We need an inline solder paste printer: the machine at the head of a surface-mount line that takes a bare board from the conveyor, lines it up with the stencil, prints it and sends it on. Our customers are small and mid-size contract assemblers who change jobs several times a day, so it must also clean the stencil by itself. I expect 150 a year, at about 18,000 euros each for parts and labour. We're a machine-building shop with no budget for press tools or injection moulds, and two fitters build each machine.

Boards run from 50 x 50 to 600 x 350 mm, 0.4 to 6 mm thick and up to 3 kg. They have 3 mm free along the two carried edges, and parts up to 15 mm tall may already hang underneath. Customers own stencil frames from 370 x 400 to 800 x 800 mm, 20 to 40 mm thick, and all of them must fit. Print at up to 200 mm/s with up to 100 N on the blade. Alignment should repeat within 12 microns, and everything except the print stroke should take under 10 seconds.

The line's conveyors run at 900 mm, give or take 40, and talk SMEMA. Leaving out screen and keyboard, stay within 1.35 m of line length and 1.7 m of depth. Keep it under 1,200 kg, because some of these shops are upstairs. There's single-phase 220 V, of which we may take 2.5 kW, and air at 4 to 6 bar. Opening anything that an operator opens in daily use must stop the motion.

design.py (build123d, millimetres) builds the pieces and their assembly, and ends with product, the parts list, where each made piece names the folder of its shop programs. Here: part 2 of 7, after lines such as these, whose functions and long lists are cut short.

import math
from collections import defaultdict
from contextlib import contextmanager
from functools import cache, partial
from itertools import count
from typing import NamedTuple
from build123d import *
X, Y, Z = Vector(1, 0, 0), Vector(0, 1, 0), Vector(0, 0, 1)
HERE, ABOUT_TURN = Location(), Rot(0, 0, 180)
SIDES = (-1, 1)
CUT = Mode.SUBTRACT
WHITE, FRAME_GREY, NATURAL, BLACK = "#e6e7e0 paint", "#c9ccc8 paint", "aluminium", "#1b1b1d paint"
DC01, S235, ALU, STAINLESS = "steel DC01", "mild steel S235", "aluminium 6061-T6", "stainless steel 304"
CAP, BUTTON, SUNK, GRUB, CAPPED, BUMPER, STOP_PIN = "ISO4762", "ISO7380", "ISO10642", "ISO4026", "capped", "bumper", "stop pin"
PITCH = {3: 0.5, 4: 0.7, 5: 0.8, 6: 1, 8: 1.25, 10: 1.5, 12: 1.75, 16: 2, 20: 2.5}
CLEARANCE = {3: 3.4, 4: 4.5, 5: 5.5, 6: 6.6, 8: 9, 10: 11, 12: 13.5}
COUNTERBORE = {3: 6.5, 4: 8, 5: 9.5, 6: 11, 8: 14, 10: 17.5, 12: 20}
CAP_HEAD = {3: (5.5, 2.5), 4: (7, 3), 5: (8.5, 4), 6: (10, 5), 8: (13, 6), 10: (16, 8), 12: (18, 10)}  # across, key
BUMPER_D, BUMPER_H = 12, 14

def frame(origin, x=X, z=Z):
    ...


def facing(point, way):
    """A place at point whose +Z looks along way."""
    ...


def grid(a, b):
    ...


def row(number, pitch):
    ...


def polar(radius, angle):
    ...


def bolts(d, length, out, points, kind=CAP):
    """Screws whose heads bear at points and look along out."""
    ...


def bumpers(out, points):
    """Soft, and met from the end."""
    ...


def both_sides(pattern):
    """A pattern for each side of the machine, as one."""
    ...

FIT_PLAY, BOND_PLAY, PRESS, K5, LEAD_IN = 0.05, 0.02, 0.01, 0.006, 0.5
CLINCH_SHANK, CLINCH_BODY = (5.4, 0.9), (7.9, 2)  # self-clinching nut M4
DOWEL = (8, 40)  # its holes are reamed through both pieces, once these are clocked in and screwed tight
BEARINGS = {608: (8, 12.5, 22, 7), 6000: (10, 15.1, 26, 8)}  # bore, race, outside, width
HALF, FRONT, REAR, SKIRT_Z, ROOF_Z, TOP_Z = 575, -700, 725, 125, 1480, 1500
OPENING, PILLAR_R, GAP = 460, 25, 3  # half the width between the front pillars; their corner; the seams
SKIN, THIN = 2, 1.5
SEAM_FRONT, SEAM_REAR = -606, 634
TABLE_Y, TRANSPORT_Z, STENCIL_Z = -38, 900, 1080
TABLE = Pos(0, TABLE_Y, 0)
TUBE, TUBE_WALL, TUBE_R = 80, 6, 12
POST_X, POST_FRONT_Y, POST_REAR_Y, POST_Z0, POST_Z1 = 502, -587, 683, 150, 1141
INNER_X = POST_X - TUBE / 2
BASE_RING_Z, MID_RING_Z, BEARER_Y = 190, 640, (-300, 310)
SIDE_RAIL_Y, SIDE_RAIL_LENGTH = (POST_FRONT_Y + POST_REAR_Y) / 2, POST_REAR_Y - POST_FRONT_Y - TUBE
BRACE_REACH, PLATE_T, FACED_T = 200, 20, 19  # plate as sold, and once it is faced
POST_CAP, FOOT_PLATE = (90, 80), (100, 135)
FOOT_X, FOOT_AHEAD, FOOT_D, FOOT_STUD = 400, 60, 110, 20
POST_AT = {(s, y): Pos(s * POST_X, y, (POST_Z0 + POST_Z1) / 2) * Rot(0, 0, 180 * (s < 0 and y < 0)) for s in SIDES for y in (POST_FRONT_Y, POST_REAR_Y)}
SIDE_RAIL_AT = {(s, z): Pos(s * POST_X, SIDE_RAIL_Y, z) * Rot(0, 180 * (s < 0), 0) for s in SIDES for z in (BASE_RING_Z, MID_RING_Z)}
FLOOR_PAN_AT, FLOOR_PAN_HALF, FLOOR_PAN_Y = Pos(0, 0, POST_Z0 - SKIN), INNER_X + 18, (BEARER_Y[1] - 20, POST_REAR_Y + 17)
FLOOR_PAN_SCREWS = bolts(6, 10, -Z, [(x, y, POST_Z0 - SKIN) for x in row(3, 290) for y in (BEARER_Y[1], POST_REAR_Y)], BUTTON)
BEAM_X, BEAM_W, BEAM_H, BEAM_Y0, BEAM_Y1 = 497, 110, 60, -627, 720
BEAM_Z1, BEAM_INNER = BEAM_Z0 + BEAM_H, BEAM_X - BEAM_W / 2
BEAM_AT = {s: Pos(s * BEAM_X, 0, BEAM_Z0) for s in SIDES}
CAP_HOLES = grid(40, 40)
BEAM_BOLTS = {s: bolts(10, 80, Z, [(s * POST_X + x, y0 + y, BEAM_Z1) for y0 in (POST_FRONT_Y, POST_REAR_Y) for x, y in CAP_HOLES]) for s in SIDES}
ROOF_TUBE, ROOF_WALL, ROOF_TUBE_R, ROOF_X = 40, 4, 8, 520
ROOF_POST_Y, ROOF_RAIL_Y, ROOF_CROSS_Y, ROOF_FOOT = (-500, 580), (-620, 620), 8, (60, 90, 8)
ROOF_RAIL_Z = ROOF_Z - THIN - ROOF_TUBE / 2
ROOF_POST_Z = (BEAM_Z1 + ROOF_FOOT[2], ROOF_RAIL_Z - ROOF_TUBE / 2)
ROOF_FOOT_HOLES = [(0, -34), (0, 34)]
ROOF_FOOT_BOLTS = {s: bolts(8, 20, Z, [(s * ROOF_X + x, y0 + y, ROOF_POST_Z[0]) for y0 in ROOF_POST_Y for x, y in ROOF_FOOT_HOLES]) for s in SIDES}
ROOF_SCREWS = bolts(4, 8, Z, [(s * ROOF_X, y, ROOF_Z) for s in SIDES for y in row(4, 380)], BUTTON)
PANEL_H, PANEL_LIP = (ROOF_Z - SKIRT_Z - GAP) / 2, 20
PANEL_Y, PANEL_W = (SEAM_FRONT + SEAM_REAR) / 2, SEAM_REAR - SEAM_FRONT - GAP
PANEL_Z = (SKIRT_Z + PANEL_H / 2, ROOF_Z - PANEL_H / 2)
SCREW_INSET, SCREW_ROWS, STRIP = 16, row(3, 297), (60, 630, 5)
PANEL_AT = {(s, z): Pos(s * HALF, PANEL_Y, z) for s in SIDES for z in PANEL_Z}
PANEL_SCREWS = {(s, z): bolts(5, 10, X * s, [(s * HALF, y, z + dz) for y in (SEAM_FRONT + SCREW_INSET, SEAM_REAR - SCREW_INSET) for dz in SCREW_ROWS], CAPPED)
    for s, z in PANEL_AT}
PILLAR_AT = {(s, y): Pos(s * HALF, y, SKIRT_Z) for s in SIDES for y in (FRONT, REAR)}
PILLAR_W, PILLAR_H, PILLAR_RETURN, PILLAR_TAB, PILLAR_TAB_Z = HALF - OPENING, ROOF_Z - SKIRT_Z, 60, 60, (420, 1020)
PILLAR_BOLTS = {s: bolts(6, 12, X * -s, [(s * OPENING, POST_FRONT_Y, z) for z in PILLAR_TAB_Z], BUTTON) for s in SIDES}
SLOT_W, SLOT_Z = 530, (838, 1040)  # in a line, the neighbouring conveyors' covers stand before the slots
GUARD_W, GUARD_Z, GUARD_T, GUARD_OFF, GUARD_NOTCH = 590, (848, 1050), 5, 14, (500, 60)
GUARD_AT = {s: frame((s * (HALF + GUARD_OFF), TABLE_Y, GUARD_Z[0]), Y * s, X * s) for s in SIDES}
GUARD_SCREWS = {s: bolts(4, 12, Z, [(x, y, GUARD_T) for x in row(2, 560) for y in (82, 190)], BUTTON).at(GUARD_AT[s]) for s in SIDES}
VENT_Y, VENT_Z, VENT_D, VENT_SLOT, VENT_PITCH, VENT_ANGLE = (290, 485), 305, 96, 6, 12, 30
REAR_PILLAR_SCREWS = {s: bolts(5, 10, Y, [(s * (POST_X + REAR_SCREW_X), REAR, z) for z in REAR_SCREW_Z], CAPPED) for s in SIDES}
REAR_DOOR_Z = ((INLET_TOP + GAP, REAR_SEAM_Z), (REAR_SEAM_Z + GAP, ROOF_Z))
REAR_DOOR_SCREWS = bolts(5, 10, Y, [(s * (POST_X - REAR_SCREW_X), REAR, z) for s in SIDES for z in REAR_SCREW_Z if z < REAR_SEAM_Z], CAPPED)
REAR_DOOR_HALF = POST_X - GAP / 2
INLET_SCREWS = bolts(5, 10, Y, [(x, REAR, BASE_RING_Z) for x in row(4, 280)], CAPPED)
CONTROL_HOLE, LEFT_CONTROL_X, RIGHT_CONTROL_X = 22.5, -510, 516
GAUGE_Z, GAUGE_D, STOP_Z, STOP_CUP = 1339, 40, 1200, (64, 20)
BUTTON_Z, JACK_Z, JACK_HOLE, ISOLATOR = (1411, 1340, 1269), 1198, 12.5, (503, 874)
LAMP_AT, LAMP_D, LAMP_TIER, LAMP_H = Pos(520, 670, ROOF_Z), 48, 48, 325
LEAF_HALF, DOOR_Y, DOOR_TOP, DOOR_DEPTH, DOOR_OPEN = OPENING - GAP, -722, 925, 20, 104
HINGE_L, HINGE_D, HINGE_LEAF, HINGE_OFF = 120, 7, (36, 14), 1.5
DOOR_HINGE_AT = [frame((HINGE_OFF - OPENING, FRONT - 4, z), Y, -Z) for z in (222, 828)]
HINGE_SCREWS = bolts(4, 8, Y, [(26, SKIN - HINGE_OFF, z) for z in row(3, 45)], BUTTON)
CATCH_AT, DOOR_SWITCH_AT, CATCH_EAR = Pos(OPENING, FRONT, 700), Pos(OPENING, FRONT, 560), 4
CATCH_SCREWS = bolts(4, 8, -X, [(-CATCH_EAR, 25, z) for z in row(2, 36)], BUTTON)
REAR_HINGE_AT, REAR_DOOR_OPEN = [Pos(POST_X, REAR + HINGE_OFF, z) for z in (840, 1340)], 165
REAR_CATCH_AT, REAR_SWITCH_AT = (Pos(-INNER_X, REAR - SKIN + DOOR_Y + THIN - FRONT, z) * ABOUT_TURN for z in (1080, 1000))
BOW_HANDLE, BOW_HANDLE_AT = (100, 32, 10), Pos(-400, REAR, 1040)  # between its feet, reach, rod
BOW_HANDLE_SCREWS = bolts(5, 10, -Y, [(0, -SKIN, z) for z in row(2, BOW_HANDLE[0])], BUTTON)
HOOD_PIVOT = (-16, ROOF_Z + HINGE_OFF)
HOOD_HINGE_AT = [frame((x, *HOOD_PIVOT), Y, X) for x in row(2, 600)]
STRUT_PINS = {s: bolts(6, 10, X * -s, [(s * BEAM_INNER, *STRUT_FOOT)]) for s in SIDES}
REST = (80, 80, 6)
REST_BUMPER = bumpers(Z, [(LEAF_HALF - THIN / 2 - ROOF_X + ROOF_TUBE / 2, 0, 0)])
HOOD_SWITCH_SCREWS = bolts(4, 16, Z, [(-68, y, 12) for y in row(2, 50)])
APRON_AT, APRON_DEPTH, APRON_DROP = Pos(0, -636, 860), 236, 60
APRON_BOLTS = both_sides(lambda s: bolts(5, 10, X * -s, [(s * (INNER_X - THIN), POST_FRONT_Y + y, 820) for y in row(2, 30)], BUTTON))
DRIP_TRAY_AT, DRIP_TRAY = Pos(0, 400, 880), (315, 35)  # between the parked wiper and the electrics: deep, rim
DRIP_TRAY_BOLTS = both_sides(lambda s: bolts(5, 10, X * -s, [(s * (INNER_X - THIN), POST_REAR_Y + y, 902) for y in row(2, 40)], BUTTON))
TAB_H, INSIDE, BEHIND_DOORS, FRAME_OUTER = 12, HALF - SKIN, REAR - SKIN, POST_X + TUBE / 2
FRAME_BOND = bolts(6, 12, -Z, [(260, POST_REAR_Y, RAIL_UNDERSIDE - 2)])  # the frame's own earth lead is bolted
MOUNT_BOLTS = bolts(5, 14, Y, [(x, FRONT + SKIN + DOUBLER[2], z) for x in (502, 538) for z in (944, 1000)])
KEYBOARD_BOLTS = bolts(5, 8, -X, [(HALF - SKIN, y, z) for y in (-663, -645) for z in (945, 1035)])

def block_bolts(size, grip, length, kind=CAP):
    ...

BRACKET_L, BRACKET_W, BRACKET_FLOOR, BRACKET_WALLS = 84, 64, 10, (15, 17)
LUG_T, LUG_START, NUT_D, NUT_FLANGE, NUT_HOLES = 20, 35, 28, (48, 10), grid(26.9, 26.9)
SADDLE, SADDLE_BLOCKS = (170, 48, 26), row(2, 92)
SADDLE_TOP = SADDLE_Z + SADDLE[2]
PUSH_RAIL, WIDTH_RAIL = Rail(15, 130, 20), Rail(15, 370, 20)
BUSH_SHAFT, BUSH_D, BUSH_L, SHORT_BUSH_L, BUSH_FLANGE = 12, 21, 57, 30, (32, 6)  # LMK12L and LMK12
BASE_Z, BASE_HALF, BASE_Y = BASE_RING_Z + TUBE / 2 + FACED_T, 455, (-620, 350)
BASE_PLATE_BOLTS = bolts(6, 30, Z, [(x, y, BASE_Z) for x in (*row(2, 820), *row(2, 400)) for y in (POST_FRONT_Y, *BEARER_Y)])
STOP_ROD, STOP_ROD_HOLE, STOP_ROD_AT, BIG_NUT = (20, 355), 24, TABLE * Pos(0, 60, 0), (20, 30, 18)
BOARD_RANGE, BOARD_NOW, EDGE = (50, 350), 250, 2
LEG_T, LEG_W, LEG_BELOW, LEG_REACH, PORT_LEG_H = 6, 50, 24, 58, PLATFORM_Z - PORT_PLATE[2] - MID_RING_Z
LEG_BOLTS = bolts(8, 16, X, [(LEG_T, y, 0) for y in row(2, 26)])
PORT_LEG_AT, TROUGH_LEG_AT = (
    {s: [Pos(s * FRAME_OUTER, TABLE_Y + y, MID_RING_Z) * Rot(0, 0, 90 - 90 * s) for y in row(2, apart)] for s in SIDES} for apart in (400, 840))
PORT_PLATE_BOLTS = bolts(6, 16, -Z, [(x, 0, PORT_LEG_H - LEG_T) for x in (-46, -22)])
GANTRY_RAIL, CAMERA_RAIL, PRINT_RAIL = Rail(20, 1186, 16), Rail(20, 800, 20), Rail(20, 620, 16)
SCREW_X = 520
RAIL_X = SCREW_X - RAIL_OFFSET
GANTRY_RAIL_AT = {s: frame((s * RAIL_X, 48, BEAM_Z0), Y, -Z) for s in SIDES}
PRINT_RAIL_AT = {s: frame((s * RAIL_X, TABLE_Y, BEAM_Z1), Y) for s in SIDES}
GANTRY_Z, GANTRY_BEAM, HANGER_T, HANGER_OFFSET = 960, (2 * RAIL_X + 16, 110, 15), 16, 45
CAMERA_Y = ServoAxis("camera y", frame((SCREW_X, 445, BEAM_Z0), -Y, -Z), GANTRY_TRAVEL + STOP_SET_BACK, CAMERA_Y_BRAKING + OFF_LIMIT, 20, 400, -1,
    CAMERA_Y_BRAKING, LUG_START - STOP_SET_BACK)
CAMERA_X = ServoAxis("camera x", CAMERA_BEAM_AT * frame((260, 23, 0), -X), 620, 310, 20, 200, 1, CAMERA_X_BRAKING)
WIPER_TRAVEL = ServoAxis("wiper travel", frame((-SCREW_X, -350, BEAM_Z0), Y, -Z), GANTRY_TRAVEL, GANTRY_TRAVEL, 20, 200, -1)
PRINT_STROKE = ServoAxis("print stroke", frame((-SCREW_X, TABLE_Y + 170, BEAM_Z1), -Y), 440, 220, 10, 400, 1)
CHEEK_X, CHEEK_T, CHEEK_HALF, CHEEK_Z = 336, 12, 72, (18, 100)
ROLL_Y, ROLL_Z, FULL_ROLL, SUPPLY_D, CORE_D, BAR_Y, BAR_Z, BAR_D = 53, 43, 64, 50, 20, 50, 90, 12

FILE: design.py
BAR_SCREWS = both_sides(lambda s: bolts(4, 8, Y * s, [(CHEEK_T / 2, s * (BAR_Y + BAR_D / 2 + 8), BAR_Z)], GRUB))
WINDER_BOLTS = bolts(4, 30, Z, [(x, -18, 22) for x in row(2, 26)])
HUB_SCREW_Z = 27.5
HUB_SCREW = bolts(4, 4, Y, [(0, 8, HUB_SCREW_Z)], GRUB)
WINDER_AT = {s: frame((CHEEK_T, s * ROLL_Y, ROLL_Z), -Y, X) for s in SIDES}
CHEEK_AT = [turn * Pos(CHEEK_X, 0, 0) for turn in (HERE, ABOUT_TURN)]

# ---------------------------------------------------------------- stencil holder
# Frames under 680 wide take shorter clamp strips, squeegee blades, wiper blades and paper; only the longest set is drawn
STENCIL, STENCIL_SECTION, STENCIL_FOIL, STENCIL_WIDTHS, STENCIL_THICKNESSES = 736, 30, 0.2, (370, 800), (20, 40)
CROSS_BAR, CROSS_BAR_Y, STENCIL_OUT = (972, 60, 20), 460, 1250
CROSS_BAR_AT = [TABLE * Pos(0, s * CROSS_BAR_Y, BEAM_Z1) for s in SIDES]
CROSS_BAR_BOLTS = {s: bolts(8, 25, Z, [(s * x, 0, 11) for x in (454, 474)]) for s in SIDES}
# Each shelf hangs from a ball guide of its own under each cross bar, and one lever at the front locks it
SHELF_RAIL, SHELF_RAIL_AT, LEVER_Y, LEVER_SLOT = WIDTH_RAIL, frame((0, 11, 0), X, -Z), -19, 8.2
SHELF_RAILS_AT = [Pos(x, 0, 0) * SHELF_RAIL_AT for x in row(2, 510)]
SHELF_L, SHELF_WALL, SHELF_LEDGE, SHELF_H, SHELF_PLAY = 1070, 16, (20, 3), 40, 0.5
SHELF_LEAD_IN, SHELF_FLARE, SHELF_RAMP = 20, 5, 2.5  # at each end the ledge rises over so long a way, and then the wall closes in
SHELF_AT = [TABLE * turn * Pos(STENCIL / 2 + SHELF_PLAY, 0, STENCIL_Z) for turn in (HERE, ABOUT_TURN)]
SHELF_RANGE = tuple((width - STENCIL) / 2 for width in STENCIL_WIDTHS)
SHELF_HANGER_AT, SHELF_HANGER_H = [Pos(SHELF_WALL / 2, s * CROSS_BAR_Y, SHELF_H) for s in SIDES], BEAM_Z1 - STENCIL_Z - SHELF_H
SHELF_HANGER_HEAD = (40, 11)  # wide, thick
SHELF_HANGER_BOLTS = bolts(6, 45, -Z, [(0, y, 5 - SHELF_H) for y in row(2, 36)])
SHELF_BLOCK_BOLTS = block_bolts(15, SHELF_HANGER_HEAD[1], 16).at(SHELF_RAIL_AT)
CLAMP_CYLINDER_X, CLAMP_CYLINDER_Y, CLAMP_BAR, CLAMP_ARM = -16, 280, (20, 640, 10), (56, 10)
STENCIL_SENSOR, STENCIL_SENSOR_SUNK = (-20, 10), 0.3
# The stop behind the frame slides in a slot, so that the middle of any stencil can be laid over the middle of any board
STENCIL_Y, STENCIL_LENGTHS, STENCIL_STOP, STOP_SLOT_Z = (BOARD_NOW - BOARD_RANGE[1]) / 2, (400, 800), (14, 20, 16), 8
STOP_SLOT = [(length + shift + STENCIL_STOP[1]) / 2 for length, shift in zip(STENCIL_LENGTHS, (BOARD_RANGE[0] - BOARD_RANGE[1], 0))]
STENCIL_AT, STOP_Y = TABLE * Pos(0, STENCIL_Y, STENCIL_Z), STENCIL_Y + (STENCIL + STENCIL_STOP[1]) / 2
CLAMP_BRACKET_AT = [Pos(0, s * CLAMP_CYLINDER_Y, 0) for s in SIDES]
CLAMP_BRACKET_BOLTS = bolts(5, 30, Z, [(SHELF_WALL / 2 + 1, y, sum(CLAMP_ARM) - 6) for y in row(2, 24)])
CLAMP_CYLINDER_BOLTS = bolts(4, 60, Z, [(CLAMP_CYLINDER_X + v, v, sum(CLAMP_ARM) + 52) for v in row(2, 25.5)])
CLAMP_BAR_SCREW = bolts(5, 16, -Z, [(CLAMP_CYLINDER_X, 0, STENCIL_SECTION)], SUNK)

# ---------------------------------------------------------------- print head
# A squeegee's own y points away from the bridge's middle; its z = 0 is the raised blade's tip.
TIP_Z, TIP_Y, BLADE_ANGLE, SQUEEGEE_STROKE, FLOAT, HEAD_Y = 1125, 30, 60, 50, 6, 46
HEAD_AT, ON_STENCIL = TABLE * Pos(0, 0, TIP_Z), TIP_Z - STENCIL_Z - STENCIL_FOIL
BLADE_AT = frame((0, TIP_Y, 0), -X, (0, *polar(1, 90 - BLADE_ANGLE)))
BLADE, BLADE_FREE, HOLDER, BLADE_STRIP_T = (610, 33, 0.2), 15, (48, 8), 6  # the thin blade evens out what its long holder gives
HOLDER_FACE = BLADE[2] + HOLDER[1]
BLADE_SCREWS = bolts(4, 14, Z, [(x, 23.5, HOLDER_FACE) for x in row(14, 44)], BUTTON)
ROCKER_L, ROCKER_Y, ROCKER_TOP, ROCKER_PIN_Z, ROCKER_GAP = 120, 38.8, 51, 42.5, 0.6
ROCK = round(math.degrees(math.atan(ROCKER_GAP / (ROCKER_L / 2))), 2)
ROCKER_BOLTS = bolts(5, 16, -Z, [(x, 41, BLADE[2]) for x in row(2, 70)])
YOKE_L, YOKE_W, FLOAT_BAR, FLOAT_PIN_X, FLOAT_SPRING = 226, 34, (14, 30, 62), 68, (12.5, 1.6, 20)  # bar: thick, bottom, top; spring: outside, wire, fitted
YOKE_Z, YOKE_T, ROD_X, FLOAT_SHAFT_X = FLOAT_BAR[2] + FLOAT_SPRING[2], 16, 40, 95
BALANCE_SPRING = (10, 0.9, 19)  # it carries the blade's weight, so that the force starts at 5 N and rises by 23 N a mm
FLOAT_PINS = bolts(6, 10, Z, [(x, HEAD_Y, FLOAT_BAR[2]) for x in row(2, 2 * FLOAT_PIN_X)])
FLOAT_SHAFTS, FLOAT_SHAFT = bolts(6, 10, Z, [(x, HEAD_Y, FLOAT_BAR[2]) for x in row(2, 2 * FLOAT_SHAFT_X)]), FLOAT_SPRING[2] + YOKE_T + BUSH_L
FLOAT_BUSH_AT = [Pos(x, HEAD_Y, YOKE_Z + YOKE_T) for x in row(2, 2 * FLOAT_SHAFT_X)]
BALANCE_PIN = bolts(5, 8, Z, [(0, HEAD_Y, FLOAT_BAR[2])])
FLOAT_BUMPERS, PRINT_FLOAT = bumpers(Z, [(x, HEAD_Y, FLOAT_BAR[2]) for x in row(2, 44)]), 3
HEAD_SHAFT, BUSH_Z = BUSH_L + SQUEEGEE_STROKE, YOKE_Z + YOKE_T + BUSH_FLANGE[1]
CROSSHEAD_Z, CROSSHEAD_T = YOKE_Z + YOKE_T + HEAD_SHAFT, 20
ROD_SPOTS = [(x, HEAD_Y) for x in row(2, 2 * ROD_X)]
YOKE_BOLTS = bolts(6, 20, -Z, [(x, y, YOKE_Z + 7) for x, y in ROD_SPOTS])
CROSSHEAD_BOLTS = bolts(6, 25, Z, [(x, y, CROSSHEAD_Z + 13) for x, y in ROD_SPOTS])
HEAD_BUSH_AT = [Pos(x, y, BUSH_Z) for x, y in ROD_SPOTS]
HEAD_NUT_AT = Pos(0, HEAD_Y, CROSSHEAD_Z + CROSSHEAD_T) * Rot(180, 0, 0)
BRIDGE_T, BRIDGE_TOP, MOTOR_SHELF = 25, 239, (96, 160, 12)
HEAD_MOTOR_AT = Pos(0, HEAD_Y, BRIDGE_TOP + MOTOR_SHELF[2]) * Rot(180, 0, 0)
HEAD_SENSOR = (38, 60)
BUSH_BLOCK_BOLTS = bolts(6, 25, Y, [(21, BRIDGE_T / 2 + 12, BUSH_Z + z) for z in (24, 42)])
MOTOR_SHELF_BOLTS = bolts(6, 25, Z, [(x, 0, BRIDGE_TOP + MOTOR_SHELF[2]) for x in row(2, 72)])

# ---------------------------------------------------------------- electrics and air


class Unit(NamedTuple):
    """A bought box that stands on z = 0, with a screwed ear at each end of y."""

    name: str
    sold_as: str
    grams: int
    finish: str
    size: tuple
    bolt: int = 4

    @property
    def bolts(self):
        width, length, _ = self.size
        spots = row(2, width - 40) if width > 120 else [0]
        return bolts(self.bolt, 2 * self.bolt, Z, [(x, y, EAR_T) for x in spots for y in row(2, length + EAR)])


EAR, EAR_T = 16, 2
COMPUTER = Unit("Computer", "industrial PC, 220 V 200 W, with a 32 axis motion card and a PoE port", 9000, "#d8d6cc paint", (300, 230, 180), 6)
BLOWER = Unit("Blower", "side channel blower with relief valve, 220 V 370 W, 110 mbar, ports G1 1/4", 11000, "#8f9498 paint", (180, 200, 20), 6)
TRAP = Unit("Vacuum filter", "vacuum filter with liquid trap, ports G1 1/4", 2200, "#5b6068 paint", (150, 150, 200), 6)
TANK = Unit("Solvent tank", "solvent tank 3 l with level switch, in its bund", 3300, "#e9e9e0 plastic", (170, 190, 190), 6)
PUMP = Unit("Solvent pump", "diaphragm pump, 24 V 8 W", 350, BLACK, (60, 100, 60), 6)
VALVES = Unit("Valve bank", "manifold of six 5/2 solenoid valves, 24 V 1 W each, one with a pressure reducer, one with a piloted check valve", 1100, NATURAL,
    (70, 150, 70), 6)
DUMP_VALVE = Unit("Dump valve", "3/2 dump and soft start valve G1/4, open to exhaust without current, 24 V 2 W", 400, NATURAL, (50, 70, 80), 6)
VACUUM_VALVE = Unit("Vacuum valve", "air-piloted 3/2 vacuum valve G1 1/4", 1400, NATURAL, (90, 130, 90), 6)
FLOOR_UNITS = [
    (unit, Pos(x, y, BASE_Z))
    for unit, x, y in ((COMPUTER, -220, -445), (TANK, 60, -480), (TRAP, 345, -470), (BLOWER, 345, 130), (VACUUM_VALVE, -400, 190), (PUMP, -290, -120),
        (VALVES, -275, 225), (DUMP_VALVE, -275, 55))]

SERVO_DRIVE = Unit("Servo drive", "servo drive, 220 V, 750 W, 13 A peak, safe torque off", 1100, "#2b2f36 plastic", (50, 150, 140))
STEPPER_DRIVE = Unit("Stepper driver", "stepper driver, 48 V, 4.2 A", 260, BLACK, (32, 110, 76))
SUPPLY_48 = Unit("Supply 48 V", "power supply 220 V to 48 V, 21 A", 1900, NATURAL, (100, 130, 125))
SUPPLY_24 = Unit("Supply 24 V", "power supply 220 V to 24 V, 10 A", 1000, NATURAL, (62, 130, 115))
MAINS_FILTER = Unit("Mains filter", "mains filter, 250 V 16 A", 500, "zinc steel", (56, 110, 45))
REGULATOR = Unit("Air regulator", "filter regulator with pressure switch, 0 to 8 bar", 550, NATURAL, (54, 130, 70))
DRIVE_PANEL_AT, DRIVE_PANEL, DRIVE_PANEL_T, DRIVE_PANEL_FLANGE = frame((0, 473, 415), -X, Y), (2 * INNER_X, 500), 4, 55
DRIVE_PANEL_BOLTS = both_sides(lambda s: bolts(6, 12, X * -s, [(s * (INNER_X - DRIVE_PANEL_T), 440, z) for z in (BASE_RING_Z, MID_RING_Z)]))
UPPER_ROW, LOWER_ROW, CABLE_WAY = 100, -120, (240, 30, -15)
SERVO_DRIVE_X, STEPPER_DRIVE_X = [-425 + 62 * k for k in range(5)], [-128 + 40 * k for k in range(13)]
PANEL_UNITS = [
    *((SERVO_DRIVE, Pos(x, UPPER_ROW, 0)) for x in SERVO_DRIVE_X), *((STEPPER_DRIVE, Pos(x, UPPER_ROW, 0)) for x in STEPPER_DRIVE_X),
    (REGULATOR, Pos(415, UPPER_ROW, 0)), (MAINS_FILTER, Pos(-422, LOWER_ROW, 0)), (SUPPLY_48, Pos(98, LOWER_ROW, 0)), (SUPPLY_24, Pos(187, LOWER_ROW, 0))]
DIN_AT, DIN_L = Pos(-173, LOWER_ROW, 0), 430  # top-hat rail 35 x 7.5
DIN_SCREWS = bolts(4, 6, Z, [(x, 0, 1) for x in row(2, DIN_L - 18)], BUTTON)
DIN_UNITS = {  # sold as, grams, finish, places along the rail, width, depth
    "Breaker": ("circuit breaker 16 A, curve C, two poles, 250 V", 240, "#e4e4e0 plastic", [-179], 36, 70),
    "Contactor": ("contactor 250 V 25 A with mirror contact, coil 24 V", 380, "#5b6068 plastic", [-137, -91], 45, 90),
    "Safety relay": ("two-channel safety relay with feedback loop, 24 V", 200, "#e8b90f plastic", [-56], 23, 110),
    "Relay module": ("two relays 250 V 8 A, coils 24 V, for blower and lift brake", 120, "#3f6fae plastic", [-27], 32, 64),
    "Motor protector": ("motor protector 2.5 to 4 A, 250 V", 260, "#5b6068 plastic", [13], 45, 76),
    "Fuse row": ("row of eight fuse terminals, 250 V 10 A", 150, "#30343a plastic", [70], 66, 60),
    "Terminal block": ("row of terminal blocks with earth terminals, 250 V 24 A", 220, "#9aa0a6 plastic", [150], 90, 48),
}
IO_BOARD, IO_STANDOFF = (160, 100, 1.6), 10
IO_BOARD_AT = [Pos(x, LOWER_ROW, IO_STANDOFF - DRIVE_PANEL_T) * Rot(0, 0, 90) for x in (280, 398)]  # the stop circuit cuts the supply of the second
IO_HOLES = [(x, y) for x in row(3, 75) for y in row(2, 90)]
IO_BAY, IO_TERMINAL_Y, IO_POLE, IO_SUPPLY = 37.5, 43, 3.5, (70, 30)  # a terminal lies midway between two screws
IO_SCREWS = bolts(3, 6, Z, [(x, y, IO_BOARD[2]) for x, y in IO_HOLES], BUTTON)
INLET_Z, INLETS = 275 - SKIRT_Z, {"Mains gland": [-300], "Line socket": [-40, 40], "Air inlet": [400]}
EXHAUST_X, EXHAUST_D = -400, 40  # the blower's air leaves here, to the works' extraction
EARTH_SCREW = bolts(6, 12, Z, [(-300, -205, 2)])

FAN, FAN_HOLES, FAN_PLATE_Z = (92, 25), grid(82.5, 82.5), (170, 365)
FAN_PLATE_AT = frame((-POST_X - TUBE / 2, sum(VENT_Y) / 2, VENT_Z), -Y, -X)
FAN_AT = [Pos(x, 0, SKIN) for x in row(2, VENT_Y[1] - VENT_Y[0])]
FAN_SCREWS = bolts(4, 30, Z, [(x, y, FAN[1]) for x, y in FAN_HOLES], BUTTON)
FAN_PLATE_BOLTS = bolts(6, 12, Z, [(x, BASE_RING_Z - VENT_Z, SKIN) for x in row(2, 250)]).at(FAN_PLATE_AT)
LEAD_EXIT = (-650, 900)


class Chain(NamedTuple):
    """A drag chain. Its origin lies at the fixed screw, on the face of its side; its runs go along x to the bend.

    It is screwed by its "side", or stands with its fixed end on a "top", or lies in a "trough" and has a pad under the nut's lug.
    """

    name: str
    on: str
    body: str
    place: Location
    moving_x: float
    bend_x: float
    rise: float
    width: int = 19
    height: int = 26
    held_by: str = "side"

    @property
    def fixed_screw(self):
        floor, middle = self.height / 2 - CHAIN_WALL, self.width / 2
        spots, out = {
            "side": ([(0, CHAIN_WALL, 0)], Y), "top": ([(0, middle, floor)], -Z), "trough": ([(0, middle + y, -floor) for y in CHAIN_HOLES], Z)}[self.held_by]
        return bolts(4, 8, out, spots, BUTTON).at(self.place)

    @property
    def moving_screw(self):
        if self.held_by == "trough":
            return bolts(4, 25, -Z, [(self.moving_x, self.width / 2 + y, self.rise + self.height / 2 - CHAIN_WALL) for y in CHAIN_HOLES], BUTTON).at(self.place)
        return bolts(4, 8, Y, [(self.moving_x, CHAIN_WALL, self.rise)], BUTTON).at(self.place)


CHAIN_WALL, CHAIN_EAR, CHAIN_LINK, CHAIN_LUG_Z, CHAIN_PAD, CHAIN_HOLES = 2, 18, 20, 44, 14, row(2, 40)
LUG_CHAIN_SCREW = bolts(4, 8, -Y, [(LUG_T / 2, -BRACKET_W / 2 - CHAIN_WALL, CHAIN_LUG_Z)], BUTTON)
LUG_PAD_SCREWS = bolts(4, 25, Z, [(LUG_T / 2, y, SADDLE_TOP + CHAIN_PAD + CHAIN_WALL) for y in CHAIN_HOLES], BUTTON)
TROUGH, TROUGH_Z, TROUGH_WAY, LONG_CHAIN_W, CHAIN_FIXED_Y = (890, 62, 26), 916, (250, 350), 54, 50  # the cables come up through its floor at TROUGH_WAY
TROUGH_AT = {s: Pos(s * SCREW_X, TABLE_Y, TROUGH_Z) for s in SIDES}
TROUGH_SCREWS = bolts(5, 10, Z, [(SCREW_X - FRAME_OUTER, y, TROUGH_Z - MID_RING_Z) for y in row(2, 22)], BUTTON)


def long_chain(name, axis, body, bend_x, height):
    """It lies under the ball screw of a gantry."""
    lug = (axis.place * Pos(axis.lug_x + LUG_T / 2, 0, SADDLE_TOP)).position
    place = frame((lug.X - LONG_CHAIN_W / 2, CHAIN_FIXED_Y, TROUGH_Z + height / 2), -Y)
    return Chain(name, "frame", body, place, CHAIN_FIXED_Y - lug.Y, bend_x, lug.Z - CHAIN_PAD - TROUGH_Z - height, LONG_CHAIN_W, height, "trough")


WIPER_CHAIN, CAMERA_CHAIN = long_chain("Wiper chain", WIPER_TRAVEL, "wiper beam", 40, 44), long_chain("Camera chain", CAMERA_Y, "camera beam", 60, 26)
PRINT_CHAIN = Chain("Print chain", "frame", "print bridge", frame((RAIL_X + SADDLE[1] / 2, TABLE_Y, BEAM_Z1 + 13), Y, -Z), 0, 140, -66, held_by="top")
OPTICS_CHAIN_AT = CAMERA_X.place * Pos(CAMERA_X.lug_x + LUG_T / 2, -BRACKET_W / 2, -GANTRY_BEAM[2] / 2) * Rot(180, 0, 0)
OPTICS_CHAIN = Chain("Optics chain", "camera beam", "camera", OPTICS_CHAIN_AT, 0, 180, -CHAIN_LUG_Z - GANTRY_BEAM[2] / 2, 15)
CHAINS = (CAMERA_CHAIN, WIPER_CHAIN, PRINT_CHAIN, OPTICS_CHAIN)
BEAM_FITTINGS = {
    side: [GANTRY_RAIL.bolts.at(GANTRY_RAIL_AT[side]), PRINT_RAIL.bolts.at(PRINT_RAIL_AT[side]), CROSS_BAR_BOLTS[side].at(*CROSS_BAR_AT), *own]
    for side, own in ((-1, (*WIPER_TRAVEL.seats, *PRINT_STROKE.seats)), (1, (*CAMERA_Y.seats, PRINT_CHAIN.fixed_screw)))}


# ---------------------------------------------------------------- features, used inside BuildPart


def across(axis, at):
    """The sketch plane square to an axis. Its coordinates are (y, z) for X, (x, z) for Y and (x, y) for Z."""
    return Plane(axis * at, x_dir=Y if axis == X else X, z_dir=-Y if axis == Y else axis)


def outline(plane, corners):
    """A sketch through corners (u, v) or (u, v, radius)."""
    with BuildSketch(plane) as sketch:
        Polygon(*(corner[:2] for corner in corners), align=None)
        for u, v, *radius in corners:
            if any(radius):
                fillet(sketch.vertices().sort_by_distance((u, v, 0))[0], radius[0])
    return sketch.sketch


def oblong(u0, u1, v0, v1, r=0):
    return [(u0, v0, r), (u1, v0, r), (u1, v1, r), (u0, v1, r)]


def centred(a, b, r=0):
    return oblong(-a / 2, a / 2, -b / 2, b / 2, r)


def hexagon(flats):
    return [polar(flats / math.sqrt(3), angle) for angle in range(0, 360, 60)]


def symmetric(half):
    """An outline from its right half."""
    return [*half, *((-u, *rest) for u, *rest in reversed(half))]


def prism(axis, start, end, corners, mode=Mode.ADD):
    extrude(outline(across(axis, start), corners), amount=abs(end - start), dir=axis * math.copysign(1, end - start), mode=mode)


def block(x0, x1, y0, y1, z0, z1, mode=Mode.ADD):
    prism(Z, z0, z1, oblong(x0, x1, y0, y1), mode)

def rod(axis, start, end, d, centres=((0, 0),), mode=Mode.ADD):
    with BuildSketch(across(axis, start)) as sketch:
        with Locations(*centres):
            Circle(d / 2)
    extrude(sketch.sketch, amount=abs(end - start), dir=axis * math.copysign(1, end - start), mode=mode)


def bore(axis, start, end, d, centres=((0, 0),)):
    rod(axis, start, end, d, centres, CUT)


def slot(axis, start, end, length, width, centres=((0, 0),), angle=0, mode=CUT):
    with BuildSketch(across(axis, start)) as sketch:
        with Locations(*centres):
            SlotOverall(length, width, rotation=angle)
    extrude(sketch.sketch, amount=abs(end - start), dir=axis * math.copysign(1, end - start), mode=mode)


def turned(profile, mode=Mode.ADD):
    """A solid of revolution about Z from corners (radius, z)."""
    revolve(outline(Plane.XZ, profile), Axis.Z, mode=mode)


def tube(axis, length, size, wall, r):
    prism(axis, -length / 2, length / 2, centred(size, size, r))
    prism(axis, -length / 2, length / 2, centred(size - 2 * wall, size - 2 * wall, r - wall), CUT)


def fold(axis, start, end, line, t):
    """Bent sheet. One face follows line, the metal lies to its left, and a bend's inner radius is t unless its corner names one."""
    points = [Vector(corner[:2]) for corner in line]
    ways = [(b - a).normalized() for a, b in zip(points, points[1:])]
    near, far = [], []
    for corner, point, before, after in zip(line, points, ways[:1] + ways, ways + ways[-1:]):
        mitre = Z.cross(before + after) * t / (1 + before.dot(after))
        turn, inner = before.cross(after).Z, corner[2] if len(corner) > 2 else t
        radii = (0, 0) if abs(turn) < 1e-9 else (inner + t, inner) if turn > 0 else (inner, inner + t)
        near.append((point.X, point.Y, radii[0]))
        far.append(((point + mitre).X, (point + mitre).Y, radii[1]))
    prism(axis, start, end, near + far[::-1])


def cutter(profile):
    with BuildPart() as tool:
        turned(profile)
    return tool.part


def seat(axis, mouth, end, d, centres=((0, 0),)):
    """A bore that takes a bearing, spigot, bush or pin, with a lead-in at its mouth."""
    r, depth = d / 2, abs(end - mouth)
    tool = cutter([(0, 0), (r + LEAD_IN, 0), (r, -LEAD_IN), (r, -depth), (0, -depth)])
    with Locations(*(facing(across(axis, mouth).from_local_coords(centre), axis * math.copysign(1, mouth - end)) for centre in centres)):
        add(tool, mode=CUT)


def cut_at(pattern, place, tool):
    """Cuts tool at each seat of the pattern, from a piece that stands at place."""
    with Locations(*(place.inverse() * spot for spot in pattern.seats)):
        add(tool, mode=CUT)


def clear(pattern, place=HERE):
    r = CLEARANCE[pattern.d] / 2
    cut_at(pattern, place, cutter([(0, 0), (r, 0), (r, -pattern.length), (0, -pattern.length)]))


def counterbore(pattern, place=HERE, depth=20):
    r, head = CLEARANCE[pattern.d] / 2, COUNTERBORE[pattern.d] / 2
    cut_at(pattern, place, cutter([(0, depth), (head, depth), (head, 0), (r, 0), (r, -pattern.length), (0, -pattern.length)]))


def countersink(pattern, place=HERE):
    r, head = CLEARANCE[pattern.d] / 2, 1.12 * pattern.d
    cut_at(pattern, place, cutter([(0, 0), (head, 0), (r, r - head), (r, -pattern.length), (0, -pattern.length)]))


def clinch_holes(pattern, place=HERE):
    cut_at(pattern, place, cutter(oblong(0, CLINCH_SHANK[0] / 2, -pattern.length, 0)))


def tap(pattern, place=HERE):
    """Blind threads that go two pitches past the screw's tip, in holes that go two more."""
    r, pitch = pattern.d / 2, PITCH[pattern.d]
    core, thread_end = r - pitch / 2, -pattern.length - 2 * pitch
    floor = thread_end - 2 * pitch
    cut_at(pattern, place, cutter([(0, 0), (r, 0), (r, thread_end), (core, thread_end), (core, floor), (0, floor - 0.36 * core)]))


def tap_through(pattern, place=HERE, beyond=16):
    r, end = pattern.d / 2, -pattern.length - beyond
    cut_at(pattern, place, cutter([(0, 0), (r, 0), (r, end), (0, end)]))


# ---------------------------------------------------------------- the list of pieces

PIECES, SHAPES = {}, {}


def listed(name, entry):
    def note(make):
        PIECES[name], SHAPES[name] = entry, cache(make)
        return make

    return note


def made(name, material, finish, **more):
    return listed(name, {"folder": name.lower().replace(" ", "_"), "material": material, "finish": finish, **more})


def bought(name, sold_as, grams=None, finish="steel", **more):
    return listed(name, {"bought": sold_as, **({"grams": grams, "finish": finish} if grams else {}), **more})


def thread(d, start, end, male=False, pitch=None):
    return {"male": male, "d": d, "pitch": pitch or PITCH[d], "from": list(start), "to": list(end)}


def threads(d, points, z0, z1):
    return [thread(d, (*point, z0), (*point, z1)) for point in points]


# ---------------------------------------------------------------- standard parts


def make_screw(kind, d, length):
    head, socket = CAP_HEAD[d]
    with BuildPart() as piece:
        rod(Z, -length, 0, d)
        if kind == CAP:
            rod(Z, 0, d, head)
            prism(Z, 0.45 * d, d, hexagon(socket), CUT)
        elif kind == BUTTON:
            r = 0.875 * d if d > 5 else 0.95 * d
            turned([(0, 0), (r, 0), (r, 0.08 * d), (0.4 * d, 0.55 * d), (0, 0.55 * d)])
        elif kind == SUNK:
            turned([(0, 0), (1.12 * d, 0), (d / 2, -0.62 * d), (0, -0.62 * d)])
        elif kind == CAPPED:
            turned([(0, 0), (9, 0), (9, 2.5, 2), (0, 3.5)])
        elif kind in (BUMPER, STOP_PIN):
            turned([(0, 0), (BUMPER_D / 2, 0), (BUMPER_D / 2, BUMPER_H, 1), (0, BUMPER_H)])
    return piece.part


def screw_name(kind, d, length):
    """Lists a screw at its first use."""
    size, shank = f"M{d}x{length}", [thread(d, (0, 0, 0), (0, 0, -length), male=True)]
    name = {
        CAP: f"Cap screw {size}", BUTTON: f"Button screw {size}", SUNK: f"Countersunk screw {size}", GRUB: f"Set screw {size}",
        CAPPED: "Panel screw", BUMPER: "Bumper", STOP_PIN: "Stop pin"}[kind]
    special = {
        CAPPED: (f"panel screw {size} with white head", 4, "#f0f0ea plastic"),
        BUMPER: (f"urethane bumper 12 x 14 with stud {size}", 3, "#d9822b plastic"),
        STOP_PIN: (f"hardened stop pin 12 x 14 in a urethane sleeve, stud {size}", 11, "#d9822b plastic")}
    if name not in PIECES:
        entry = bought(name, *special[kind], threads=shank) if kind in special else bought(name, f"{kind} {size}")
        entry(partial(make_screw, kind, d, length))
    return name


def make_ring(bore_d, outer_d, height):
    with BuildPart() as piece:
        rod(Z, 0, height, outer_d)
        bore(Z, 0, height, bore_d)
    return piece.part


def make_coil(outer, wire, length):
    return make_ring(outer - 2 * wire, outer, length)


def make_nut(d, flats, height):
    with BuildPart() as piece:
        prism(Z, 0, height, hexagon(flats))
        bore(Z, 0, height, d)
    return piece.part


@bought("Clinch nut", "CLINCH M4")
def make_clinch_nut():
    with BuildPart() as piece:
        rod(Z, -CLINCH_SHANK[1], 0, CLINCH_SHANK[0])
        rod(Z, 0, CLINCH_BODY[1], CLINCH_BODY[0])
        bore(Z, -CLINCH_SHANK[1], CLINCH_BODY[1], 4)
    return piece.part


def make_shoulder_screw(d, shoulder, thread_d, thread_length, head_d, head_h):
    """Its origin is the end of the shoulder; the thread points to -z."""
    with BuildPart() as piece:
        rod(Z, -thread_length, 0, thread_d)
        rod(Z, 0, shoulder, d - FIT_PLAY)
        rod(Z, shoulder, shoulder + head_h, head_d)
        prism(Z, shoulder + head_h - 3, shoulder + head_h, hexagon(4), CUT)
    return piece.part


def shoulder_screw(name, sold_as, grams, d, shoulder, thread_d, thread_length, head_d, head_h, finish="blackened steel"):
    shank = [thread(thread_d, (0, 0, 0), (0, 0, -thread_length), male=True)]
    bought(name, sold_as, grams, finish, threads=shank)(partial(make_shoulder_screw, d, shoulder, thread_d, thread_length, head_d, head_h))


for size, (bore_d, race_d, outer_d, width) in BEARINGS.items():
    bought(f"Bearing {size} inner ring", f"BEARING {size}")(partial(make_ring, bore_d, race_d, width))
    bought(f"Bearing {size} outer ring", f"BEARING {size}")(partial(make_ring, race_d, outer_d, width))


# ---------------------------------------------------------------- frame


def frame_tube(axis, length):
    tube(axis, length, TUBE, TUBE_WALL, TUBE_R)


@made("Front post", S235, FRAME_GREY)
def make_front_post():
    with BuildPart() as piece:
        frame_tube(Z, POST_Z1 - POST_Z0)
        tap_through(PILLAR_BOLTS[1], POST_AT[1, POST_FRONT_Y])
        tap_through(APRON_BOLTS, POST_AT[1, POST_FRONT_Y])
    return piece.part


@made("Rear post", S235, FRAME_GREY)
def make_rear_post():
    with BuildPart() as piece:
        frame_tube(Z, POST_Z1 - POST_Z0)
        for side, own in ((1, HINGE_SCREWS.at(REAR_HINGE_AT[0])), (-1, CATCH_SCREWS.at(REAR_CATCH_AT, REAR_SWITCH_AT))):  # one post serves both sides
            for pattern in (REAR_PILLAR_SCREWS[side], DRIP_TRAY_BOLTS, own):
                tap_through(pattern, POST_AT[side, POST_REAR_Y])
    return piece.part


@made("Side rail", S235, FRAME_GREY)
def make_side_rail():
    with BuildPart() as piece:
        frame_tube(Y, SIDE_RAIL_LENGTH)
        tap_through(DRIVE_PANEL_BOLTS, SIDE_RAIL_AT[-1, BASE_RING_Z])
        tap_through(FAN_PLATE_BOLTS, SIDE_RAIL_AT[-1, BASE_RING_Z])
        tap_through(LEG_BOLTS.at(*PORT_LEG_AT[1], *TROUGH_LEG_AT[1]), SIDE_RAIL_AT[1, MID_RING_Z])
    return piece.part


@made("Cross rail", S235, FRAME_GREY)
def make_cross_rail():
    with BuildPart() as piece:
        frame_tube(X, 2 * INNER_X)
        tap_through(FRAME_BOND, Pos(0, POST_REAR_Y, MID_RING_Z))
    return piece.part


@made("Bearer", S235, FRAME_GREY)
def make_bearer():
    with BuildPart() as piece:
        frame_tube(X, 2 * INNER_X)
        for pattern in (BASE_PLATE_BOLTS, FLOOR_PAN_SCREWS):
            tap_through(pattern, Pos(0, BEARER_Y[1], BASE_RING_Z))
    return piece.part


@made("Rear base rail", S235, FRAME_GREY)
def make_rear_base_rail():
    with BuildPart() as piece:
        frame_tube(X, 2 * INNER_X)
        for pattern in (INLET_SCREWS, FLOOR_PAN_SCREWS):
            tap_through(pattern, Pos(0, POST_REAR_Y, BASE_RING_Z))
    return piece.part


@made("Floor pan", "galvanised steel DX51D", "zinc steel")
def make_floor_pan():
    """It shuts the electrics in from below."""
    (front, back), (inner, outer) = FLOOR_PAN_Y, (FOOT_X + s * (FOOT_PLATE[0] / 2 + 2) for s in SIDES)
    notch = POST_REAR_Y - FOOT_AHEAD - 37
    with BuildPart() as piece:
        prism(Z, 0, SKIN, symmetric([(FLOOR_PAN_HALF, front, 5), (FLOOR_PAN_HALF, back, 5), (outer, back, 3), (outer, notch, 10), (inner, notch, 10),
            (inner, back, 3)]))
        clear(FLOOR_PAN_SCREWS, FLOOR_PAN_AT)
    return piece.part


@made("Brace", S235, FRAME_GREY)
def make_brace():
    half = BRACE_REACH / math.sqrt(2)
    with BuildPart() as piece:
        frame_tube(Y, 2 * half + TUBE)
        prism(X, -TUBE, TUBE, symmetric([(half - TUBE / 2, -TUBE / 2), (half + TUBE / 2, TUBE / 2)]), Mode.INTERSECT)
    return piece.part


@made("Post cap", S235, FRAME_GREY)
def make_post_cap():
    """The four are faced to one plane once the frame is welded."""
    with BuildPart() as piece:
        prism(Z, 0, FACED_T, centred(*POST_CAP, 6))
        bore(Z, 0, FACED_T, BEAM_BOLTS[1].d, CAP_HOLES)
        seat(Z, FACED_T, 0, DOWEL[0])
    return piece.part


@made("Foot plate", S235, FRAME_GREY, threads=threads(FOOT_STUD, [(0, 0)], 0, PLATE_T))
def make_foot_plate():
    width, length = FOOT_PLATE
    with BuildPart() as piece:
        prism(Z, 0, PLATE_T, oblong(-width / 2, width / 2, -35, length - 35, 10))
        bore(Z, 0, PLATE_T, FOOT_STUD)
    return piece.part


@bought("Foot stud", "levelling foot M20, pad 110", 480, "zinc steel", threads=[thread(FOOT_STUD, (0, 0, 62), (0, 0, 190), male=True)])
def make_foot_stud():
    with BuildPart() as piece:
        rod(Z, 32, 190, FOOT_STUD)
        prism(Z, 36, 52, hexagon(27))
        rod(Z, 55, 62, 32)
    return piece.part


@bought("Foot pad", "levelling foot M20, pad 110", 900, "#111112 paint")
def make_foot_pad():
    r = FOOT_D / 2
    with BuildPart() as piece:
        turned([(0, 0), (r - 2, 0), (r - 2, 7), (r, 7), (r, 19, 4), (16, 32), (0, 32)])
    return piece.part


@bought("Earth tab", "weld-on earth tab, foot 30 x 16, blade 6.3 x 0.8", 6.5, "steel", material=S235)
def make_earth_tab():
    with BuildPart() as piece:
        prism(Z, 0, 1.6, centred(30, 16, 2))
        block(-3.15, 3.15, -0.4, 0.4, 1.6, TAB_H)
    return piece.part


bought("Earth nut", "ISO4032 M6")(partial(make_nut, 6, 10, 5.2))
bought("Foot lock nut", "ISO4032 M20")(partial(make_nut, *BIG_NUT))


@bought("Dowel", "ISO2338 {}x{}".format(*DOWEL))
def make_dowel():
    with BuildPart() as piece:
        rod(Z, 0, DOWEL[1], DOWEL[0])
    return piece.part


def side_beam(side):
    here = BEAM_AT[side]
    with BuildPart() as piece:
        block(-BEAM_W / 2, BEAM_W / 2, BEAM_Y0, BEAM_Y1, 0, BEAM_H)
        clear(BEAM_BOLTS[side], here)
        seat(Z, BEAM_H, 0, DOWEL[0], [(side * (POST_X - BEAM_X), y) for y in (POST_FRONT_Y, POST_REAR_Y)])
        for pattern in (ROOF_FOOT_BOLTS[side], STRUT_PINS[side], *BEAM_FITTINGS[side]):
            tap(pattern, here)
    return piece.part


@made("Left side beam", S235, "steel")
def make_left_side_beam():
    return side_beam(-1)


@made("Right side beam", S235, "steel")
def make_right_side_beam():
    return side_beam(1)


def leg(height):
    fold(Y, -LEG_W / 2, LEG_W / 2, [(LEG_T, -LEG_BELOW), (LEG_T, height), (-LEG_REACH, height)], LEG_T)
    clear(LEG_BOLTS)


@made("Port leg", S235, "zinc steel")
def make_port_leg():
    with BuildPart() as piece:
        leg(PORT_LEG_H)
        clear(PORT_PLATE_BOLTS)
    return piece.part


@made("Trough leg", S235, "zinc steel")
def make_trough_leg():
    with BuildPart() as piece:
        leg(TROUGH_Z - SKIN - MID_RING_Z)
        tap_through(TROUGH_SCREWS)
    return piece.part


def roof_tube(axis, length):
    tube(axis, length, ROOF_TUBE, ROOF_WALL, ROOF_TUBE_R)


@made("Roof post", S235, FRAME_GREY)
def make_roof_post():
    with BuildPart() as piece:
        roof_tube(Z, ROOF_POST_Z[1] - ROOF_POST_Z[0])
    return piece.part


@made("Roof post foot", S235, FRAME_GREY)
def make_roof_post_foot():
    width, length, t = ROOF_FOOT
    with BuildPart() as piece:
        prism(Z, 0, t, centred(width, length, 5))
        bore(Z, 0, t, CLEARANCE[8], ROOF_FOOT_HOLES)
    return piece.part


@made("Roof rail", S235, FRAME_GREY)
def make_roof_rail():
    with BuildPart() as piece:
        roof_tube(Y, ROOF_RAIL_Y[1] - ROOF_RAIL_Y[0])
        tap_through(ROOF_SCREWS, Pos(ROOF_X, 0, ROOF_RAIL_Z))
    return piece.part


@made("Hinge rail", S235, FRAME_GREY)
def make_hinge_rail():
    with BuildPart() as piece:
        roof_tube(X, 2 * ROOF_X - ROOF_TUBE)
        tap_through(HINGE_SCREWS.at(*HOOD_HINGE_AT), Pos(0, ROOF_CROSS_Y, ROOF_RAIL_Z))
    return piece.part


@made("Hood rest", S235, FRAME_GREY)
def make_hood_rest():
    reach, length, t = REST
    with BuildPart() as piece:
        prism(Z, -t, 0, [(0, -length / 2), (0, length / 2), (-reach, length / 2, 8), (-reach, -length / 2, 8)])
        tap_through(REST_BUMPER)
        tap_through(HOOD_SWITCH_SCREWS)
    return piece.part


# ---------------------------------------------------------------- covers


def handed(side, line):
    """A line drawn for the right side, on either side, with the metal still to its left."""
    return line if side > 0 else [(-u, *rest) for u, *rest in reversed(line)]


def front_pillar(side):
    """Outer corner at the origin; two tabs on the return reach back to the post."""
    tab_end = POST_FRONT_Y - FRONT + 20
    fold(Z, 0, PILLAR_H, handed(side, [(-PILLAR_W, PILLAR_RETURN), (-PILLAR_W, 0), (0, 0, PILLAR_R - SKIN), (0, SEAM_FRONT - FRONT - GAP / 2)]), SKIN)
    for z in PILLAR_TAB_Z:
        z0, z1 = z - SKIRT_Z - PILLAR_TAB / 2, z - SKIRT_Z + PILLAR_TAB / 2
        prism(X, -side * PILLAR_W, -side * (PILLAR_W - SKIN), [(PILLAR_RETURN, z0), (tab_end, z0, 8), (tab_end, z1, 8), (PILLAR_RETURN, z1)])
    clear(PILLAR_BOLTS[side], PILLAR_AT[side, FRONT])


def pillar_hole(x, z, d):
    bore(Y, 0, SKIN, d, [(x - math.copysign(HALF, x), z - SKIRT_Z)])


@made("Left front pillar", DC01, WHITE)
def make_left_front_pillar():
    with BuildPart() as piece:
        front_pillar(-1)
        pillar_hole(LEFT_CONTROL_X, GAUGE_Z, GAUGE_D + 0.5)
        pillar_hole(LEFT_CONTROL_X, STOP_Z, STOP_CUP[0])
        clinch_holes(HINGE_SCREWS.at(*DOOR_HINGE_AT), PILLAR_AT[-1, FRONT])
    return piece.part


@made("Right front pillar", DC01, WHITE)
def make_right_front_pillar():
    here = PILLAR_AT[1, FRONT]
    with BuildPart() as piece:
        front_pillar(1)
        for z in BUTTON_Z:
            pillar_hole(RIGHT_CONTROL_X, z, CONTROL_HOLE)
        pillar_hole(RIGHT_CONTROL_X, JACK_Z, JACK_HOLE)
        pillar_hole(*ISOLATOR, CONTROL_HOLE)
        bore(X, -SKIN, 0, 22, [(LEAD_EXIT[0] - FRONT, LEAD_EXIT[1] - SKIRT_Z)])
        clear(MOUNT_BOLTS, here)
        clear(KEYBOARD_BOLTS, here)
        clinch_holes(CATCH_SCREWS.at(CATCH_AT, DOOR_SWITCH_AT), here)
    return piece.part


@made("Stop cup", S235, WHITE)
def make_stop_cup():
    r, depth = STOP_CUP[0] / 2, STOP_CUP[1] - SKIN
    with BuildPart() as piece:
        turned([(r, 0), (r + 3, 0), (r + 3, -depth - 2.5), (r + 2.5, -depth - 3), (CONTROL_HOLE / 2, -depth - 3), (CONTROL_HOLE / 2, -depth), (r, -depth)])
    return piece.part


def knuckle_notches(here):
    for hinge in REAR_HINGE_AT:
        x, _, z = (here.inverse() * hinge).position
        block(x - HINGE_D / 2 - 1, x + HINGE_D / 2 + 1, -SKIN, 0, z - HINGE_L / 2 - 1, z + HINGE_L / 2 + 1, CUT)


def rear_pillar(side):
    with BuildPart() as piece:
        fold(Z, 0, PILLAR_H, handed(side, [(0, SEAM_REAR - REAR + GAP / 2), (0, 0), (POST_X + GAP / 2 - HALF, 0)]), SKIN)
        clear(REAR_PILLAR_SCREWS[side], PILLAR_AT[side, REAR])
        if side > 0:
            knuckle_notches(PILLAR_AT[side, REAR])
            clear(HINGE_SCREWS.at(REAR_HINGE_AT[0]), PILLAR_AT[side, REAR])
            clinch_holes(HINGE_SCREWS.at(REAR_HINGE_AT[1]), PILLAR_AT[side, REAR])
    return piece.part


@made("Left rear pillar", DC01, WHITE)
def make_left_rear_pillar():
    return rear_pillar(-1)


@made("Right rear pillar", DC01, WHITE)
def make_right_rear_pillar():
    return rear_pillar(1)


@made("Panel strip", S235, WHITE)
def make_panel_strip():
    """Stitch welded behind a pillar's edge; the panel screws go into it."""
    width, length, t = STRIP
    with BuildPart() as piece:
        prism(Z, 0, t, centred(width, length, 3))
        bore(Z, 0, t, 5, [(SCREW_INSET, y) for y in SCREW_ROWS])
    return piece.part


def side_panel(side, z):
    h = PANEL_H / 2
    fold(Y, -PANEL_W / 2, PANEL_W / 2, handed(side, [(-PANEL_LIP, -h), (0, -h), (0, h), (-PANEL_LIP, h)]), SKIN)
    clear(PANEL_SCREWS[side, z], PANEL_AT[side, z])


def lower_panel(side):
    with BuildPart() as piece:
        side_panel(side, PANEL_Z[0])
        for offset in row(7, VENT_PITCH):
            dy, dz = polar(offset, VENT_ANGLE + 90)
            chord = round(2 * math.sqrt((VENT_D / 2) ** 2 - offset**2))
            slot(X, -SKIN, SKIN, chord, VENT_SLOT, [(y - PANEL_Y + dy, VENT_Z - PANEL_Z[0] + dz) for y in VENT_Y], VENT_ANGLE)
    return piece.part


def upper_panel(side):
    y, z = TABLE_Y - PANEL_Y, PANEL_Z[1]
    with BuildPart() as piece:
        side_panel(side, z)
        prism(X, -SKIN, SKIN, oblong(y - SLOT_W / 2, y + SLOT_W / 2, SLOT_Z[0] - z, SLOT_Z[1] - z, 3), CUT)
        cut_at(GUARD_SCREWS[side], PANEL_AT[side, z], cutter(oblong(0, 7.1 / 2, -30, 0)))  # shank of an M4 clinch standoff
    return piece.part


@made("Left lower panel", DC01, WHITE)
def make_left_lower_panel():
    return lower_panel(-1)


@made("Right lower panel", DC01, WHITE)
def make_right_lower_panel():
    return lower_panel(1)


@made("Left upper panel", DC01, WHITE)
def make_left_upper_panel():
    return upper_panel(-1)


@made("Right upper panel", DC01, WHITE)
def make_right_upper_panel():
    return upper_panel(1)


@made("Slot guard", "acrylic", "#0c0d0c plastic")
def make_slot_guard():
    half, height, (notch_w, notch_h) = GUARD_W / 2, GUARD_Z[1] - GUARD_Z[0], GUARD_NOTCH
    with BuildPart() as piece:
        prism(Z, 0, GUARD_T, symmetric([(notch_w / 2, notch_h, 5), (notch_w / 2, 0, 5), (half, 0, 10), (half, height, 10)]))
        clear(GUARD_SCREWS[1], GUARD_AT[1])
    return piece.part


bought("Guard standoff", f"STANDOFF M4x{GUARD_OFF + SKIN}")(partial(make_ring, 4, 7.1, GUARD_OFF + SKIN))


def rear_door(k):
    """Flat where it lies on the posts, with a lip between them at the bottom, and on the upper door at the top too."""
    here, height, lip_half = Pos(0, REAR, REAR_DOOR_Z[k][0]), REAR_DOOR_Z[k][1] - REAR_DOOR_Z[k][0], BEAM_INNER - 2
    with BuildPart() as piece:
        block(-REAR_DOOR_HALF, REAR_DOOR_HALF, -SKIN, 0, 2 * SKIN, height - 2 * SKIN * k)
        fold(X, -lip_half, lip_half, [(-PANEL_LIP, 0), (0, 0), (0, height), (-PANEL_LIP, height)][: 3 + k], SKIN)
        if k == 0:
            clear(REAR_DOOR_SCREWS, here)
            slot(Y, -SKIN, 0, 100, 8, [(x, z) for x in row(6, 130) for z in range(100, 250, 20)])
        else:
            knuckle_notches(here)
            clear(BOW_HANDLE_SCREWS.at(BOW_HANDLE_AT), here)
    return piece.part


@made("Lower rear door", DC01, WHITE)
def make_lower_rear_door():
    return rear_door(0)


@made("Upper rear door", DC01, WHITE)
def make_upper_rear_door():
    return rear_door(1)


@bought("Bow handle", "bow handle 100, feet tapped M5", 45, "black plastic", threads=[thread(5, (0, 0, z), (0, 12, z)) for z in row(2, BOW_HANDLE[0])])
def make_bow_handle():
    apart, reach, t = BOW_HANDLE
    with BuildPart() as piece:
        prism(X, -t / 2, t / 2, [(0, -(apart + t) / 2), (reach, -(apart + t) / 2, 14), (reach, (apart + t) / 2, 14), (0, (apart + t) / 2), (0, (apart - t) / 2),
            (reach - t, (apart - t) / 2, 4), (reach - t, (t - apart) / 2, 4), (0, (t - apart) / 2)])
        bore(Y, 0, 12, 5, [(0, z) for z in row(2, apart)])
    return piece.part


@made("Roof", DC01, WHITE)
def make_roof():
    edge, ear, lip = HALF - PANEL_LIP - 1, HALF - SKIN - 0.5, REAR - PANEL_LIP - 1
    front, back, notch = FRONT + SKIN + 0.5, REAR - SKIN - 0.5, OPENING + SKIN + 0.5
    with BuildPart() as piece:
        prism(Z, -THIN, 0, symmetric([
            (notch, HOOD_PIVOT[0] + 4, 3), (notch, front, 3), (ear, front, PILLAR_R - 2), (ear, SEAM_FRONT), (edge, SEAM_FRONT),
            (edge, SEAM_REAR), (ear, SEAM_REAR), (ear, back, 3), (BEAM_INNER, back), (BEAM_INNER, lip)]))
        clear(ROOF_SCREWS, Pos(0, 0, ROOF_Z))
        clear(HINGE_SCREWS.at(*HOOD_HINGE_AT), Pos(0, 0, ROOF_Z))
        bore(Z, -THIN, 0, CONTROL_HOLE, [tuple(LAMP_AT.position)[:2]])
    return piece.part


@made("Apron", STAINLESS, "stainless steel")
def make_apron():
    """The cover sheet in front of the table, its edges bent down, which keeps paste off what lies below."""
    bend = 2 * THIN
    with BuildPart() as piece:
        fold(Y, bend, APRON_DEPTH - bend, [(INNER_X, -APRON_DROP), (INNER_X, 0), (-INNER_X, 0), (-INNER_X, -APRON_DROP)], THIN)
        fold(X, bend - INNER_X, INNER_X - bend, [(APRON_DEPTH, -20), (APRON_DEPTH, 0), (0, 0), (0, -20)], THIN)
        clear(APRON_BOLTS, APRON_AT)
    return piece.part

@made("Drip tray", STAINLESS, "stainless steel")
def make_drip_tray():
    """It roofs the electrics, and takes what falls from the parked wiper. Its corners are welded shut, which is left out"""
    (depth, rim), bend = DRIP_TRAY, 2 * THIN
    with BuildPart() as piece:
        fold(Y, bend, depth - bend, [(-INNER_X, rim), (-INNER_X, 0), (INNER_X, 0), (INNER_X, rim)], THIN)
        fold(X, bend - INNER_X, INNER_X - bend, [(0, rim), (0, 0), (depth, 0), (depth, rim)], THIN)
        clear(DRIP_TRAY_BOLTS, DRIP_TRAY_AT)
    return piece.part


@made("Front door", DC01, WHITE)
def make_front_door():
    height, bend = DOOR_TOP - SKIRT_Z, 2 * THIN
    with BuildPart() as piece:
        fold(Z, bend, height - bend, [(-LEAF_HALF, DOOR_DEPTH), (-LEAF_HALF, 0), (LEAF_HALF, 0), (LEAF_HALF, DOOR_DEPTH)], THIN)
        fold(X, bend - LEAF_HALF, LEAF_HALF - bend, [(DOOR_DEPTH, height), (0, height), (0, 0), (DOOR_DEPTH, 0)], THIN)
        for hinge in DOOR_HINGE_AT:
            z = hinge.position.Z - SKIRT_Z
            block(-LEAF_HALF, THIN - LEAF_HALF, DOOR_DEPTH - 6, DOOR_DEPTH, z - HINGE_L / 2 - 1, z + HINGE_L / 2 + 1, CUT)
    return piece.part


@bought("Hinge leaf", "butt hinge 120 with one weld-on leaf", 90, "blackened steel")
def make_hinge_leaf():
    with BuildPart() as piece:
        block(0, HINGE_LEAF[0], -HINGE_OFF, SKIN - HINGE_OFF, -HINGE_L / 2, HINGE_L / 2)
        rod(Z, -HINGE_L / 2, HINGE_L / 2, HINGE_D)
        bore(Z, -HINGE_L / 4, HINGE_L / 4, HINGE_D + 0.6)
        rod(Z, -HINGE_L / 4, HINGE_L / 4, 4 - FIT_PLAY)
        clear(HINGE_SCREWS)
    return piece.part


@bought("Hinge weld leaf", "butt hinge 120 with one weld-on leaf", 40, "blackened steel", material=S235)
def make_hinge_weld_leaf():
    with BuildPart() as piece:
        block(0, HINGE_LEAF[1], -HINGE_OFF, SKIN - HINGE_OFF, -HINGE_L / 2, HINGE_L / 2)
        bore(Z, -HINGE_L / 2, HINGE_L / 2, HINGE_D + 0.6)
        rod(Z, 0.1 - HINGE_L / 4, HINGE_L / 4 - 0.1, HINGE_D)
        block(3, 4, -HINGE_OFF, SKIN - HINGE_OFF, 0.1 - HINGE_L / 4, HINGE_L / 4 - 0.1)
        bore(Z, -HINGE_L / 2, HINGE_L / 2, 4)
    return piece.part


def make_jamb_fitting(gap):
    """It is screwed to the pillar's return, and ends gap short of the shut door."""
    face = DOOR_Y + THIN - FRONT + gap
    with BuildPart() as piece:
        prism(Z, -26, 26, [(0, 6), (0, 35), (-CATCH_EAR, 35), (-CATCH_EAR, 14), (-24, 14), (-24, face), (-10, face), (-10, 6)])
        clear(CATCH_SCREWS)
    return piece.part


bought("Door catch", "magnet catch 40 N", 30, "#222222 plastic")(partial(make_jamb_fitting, 0))
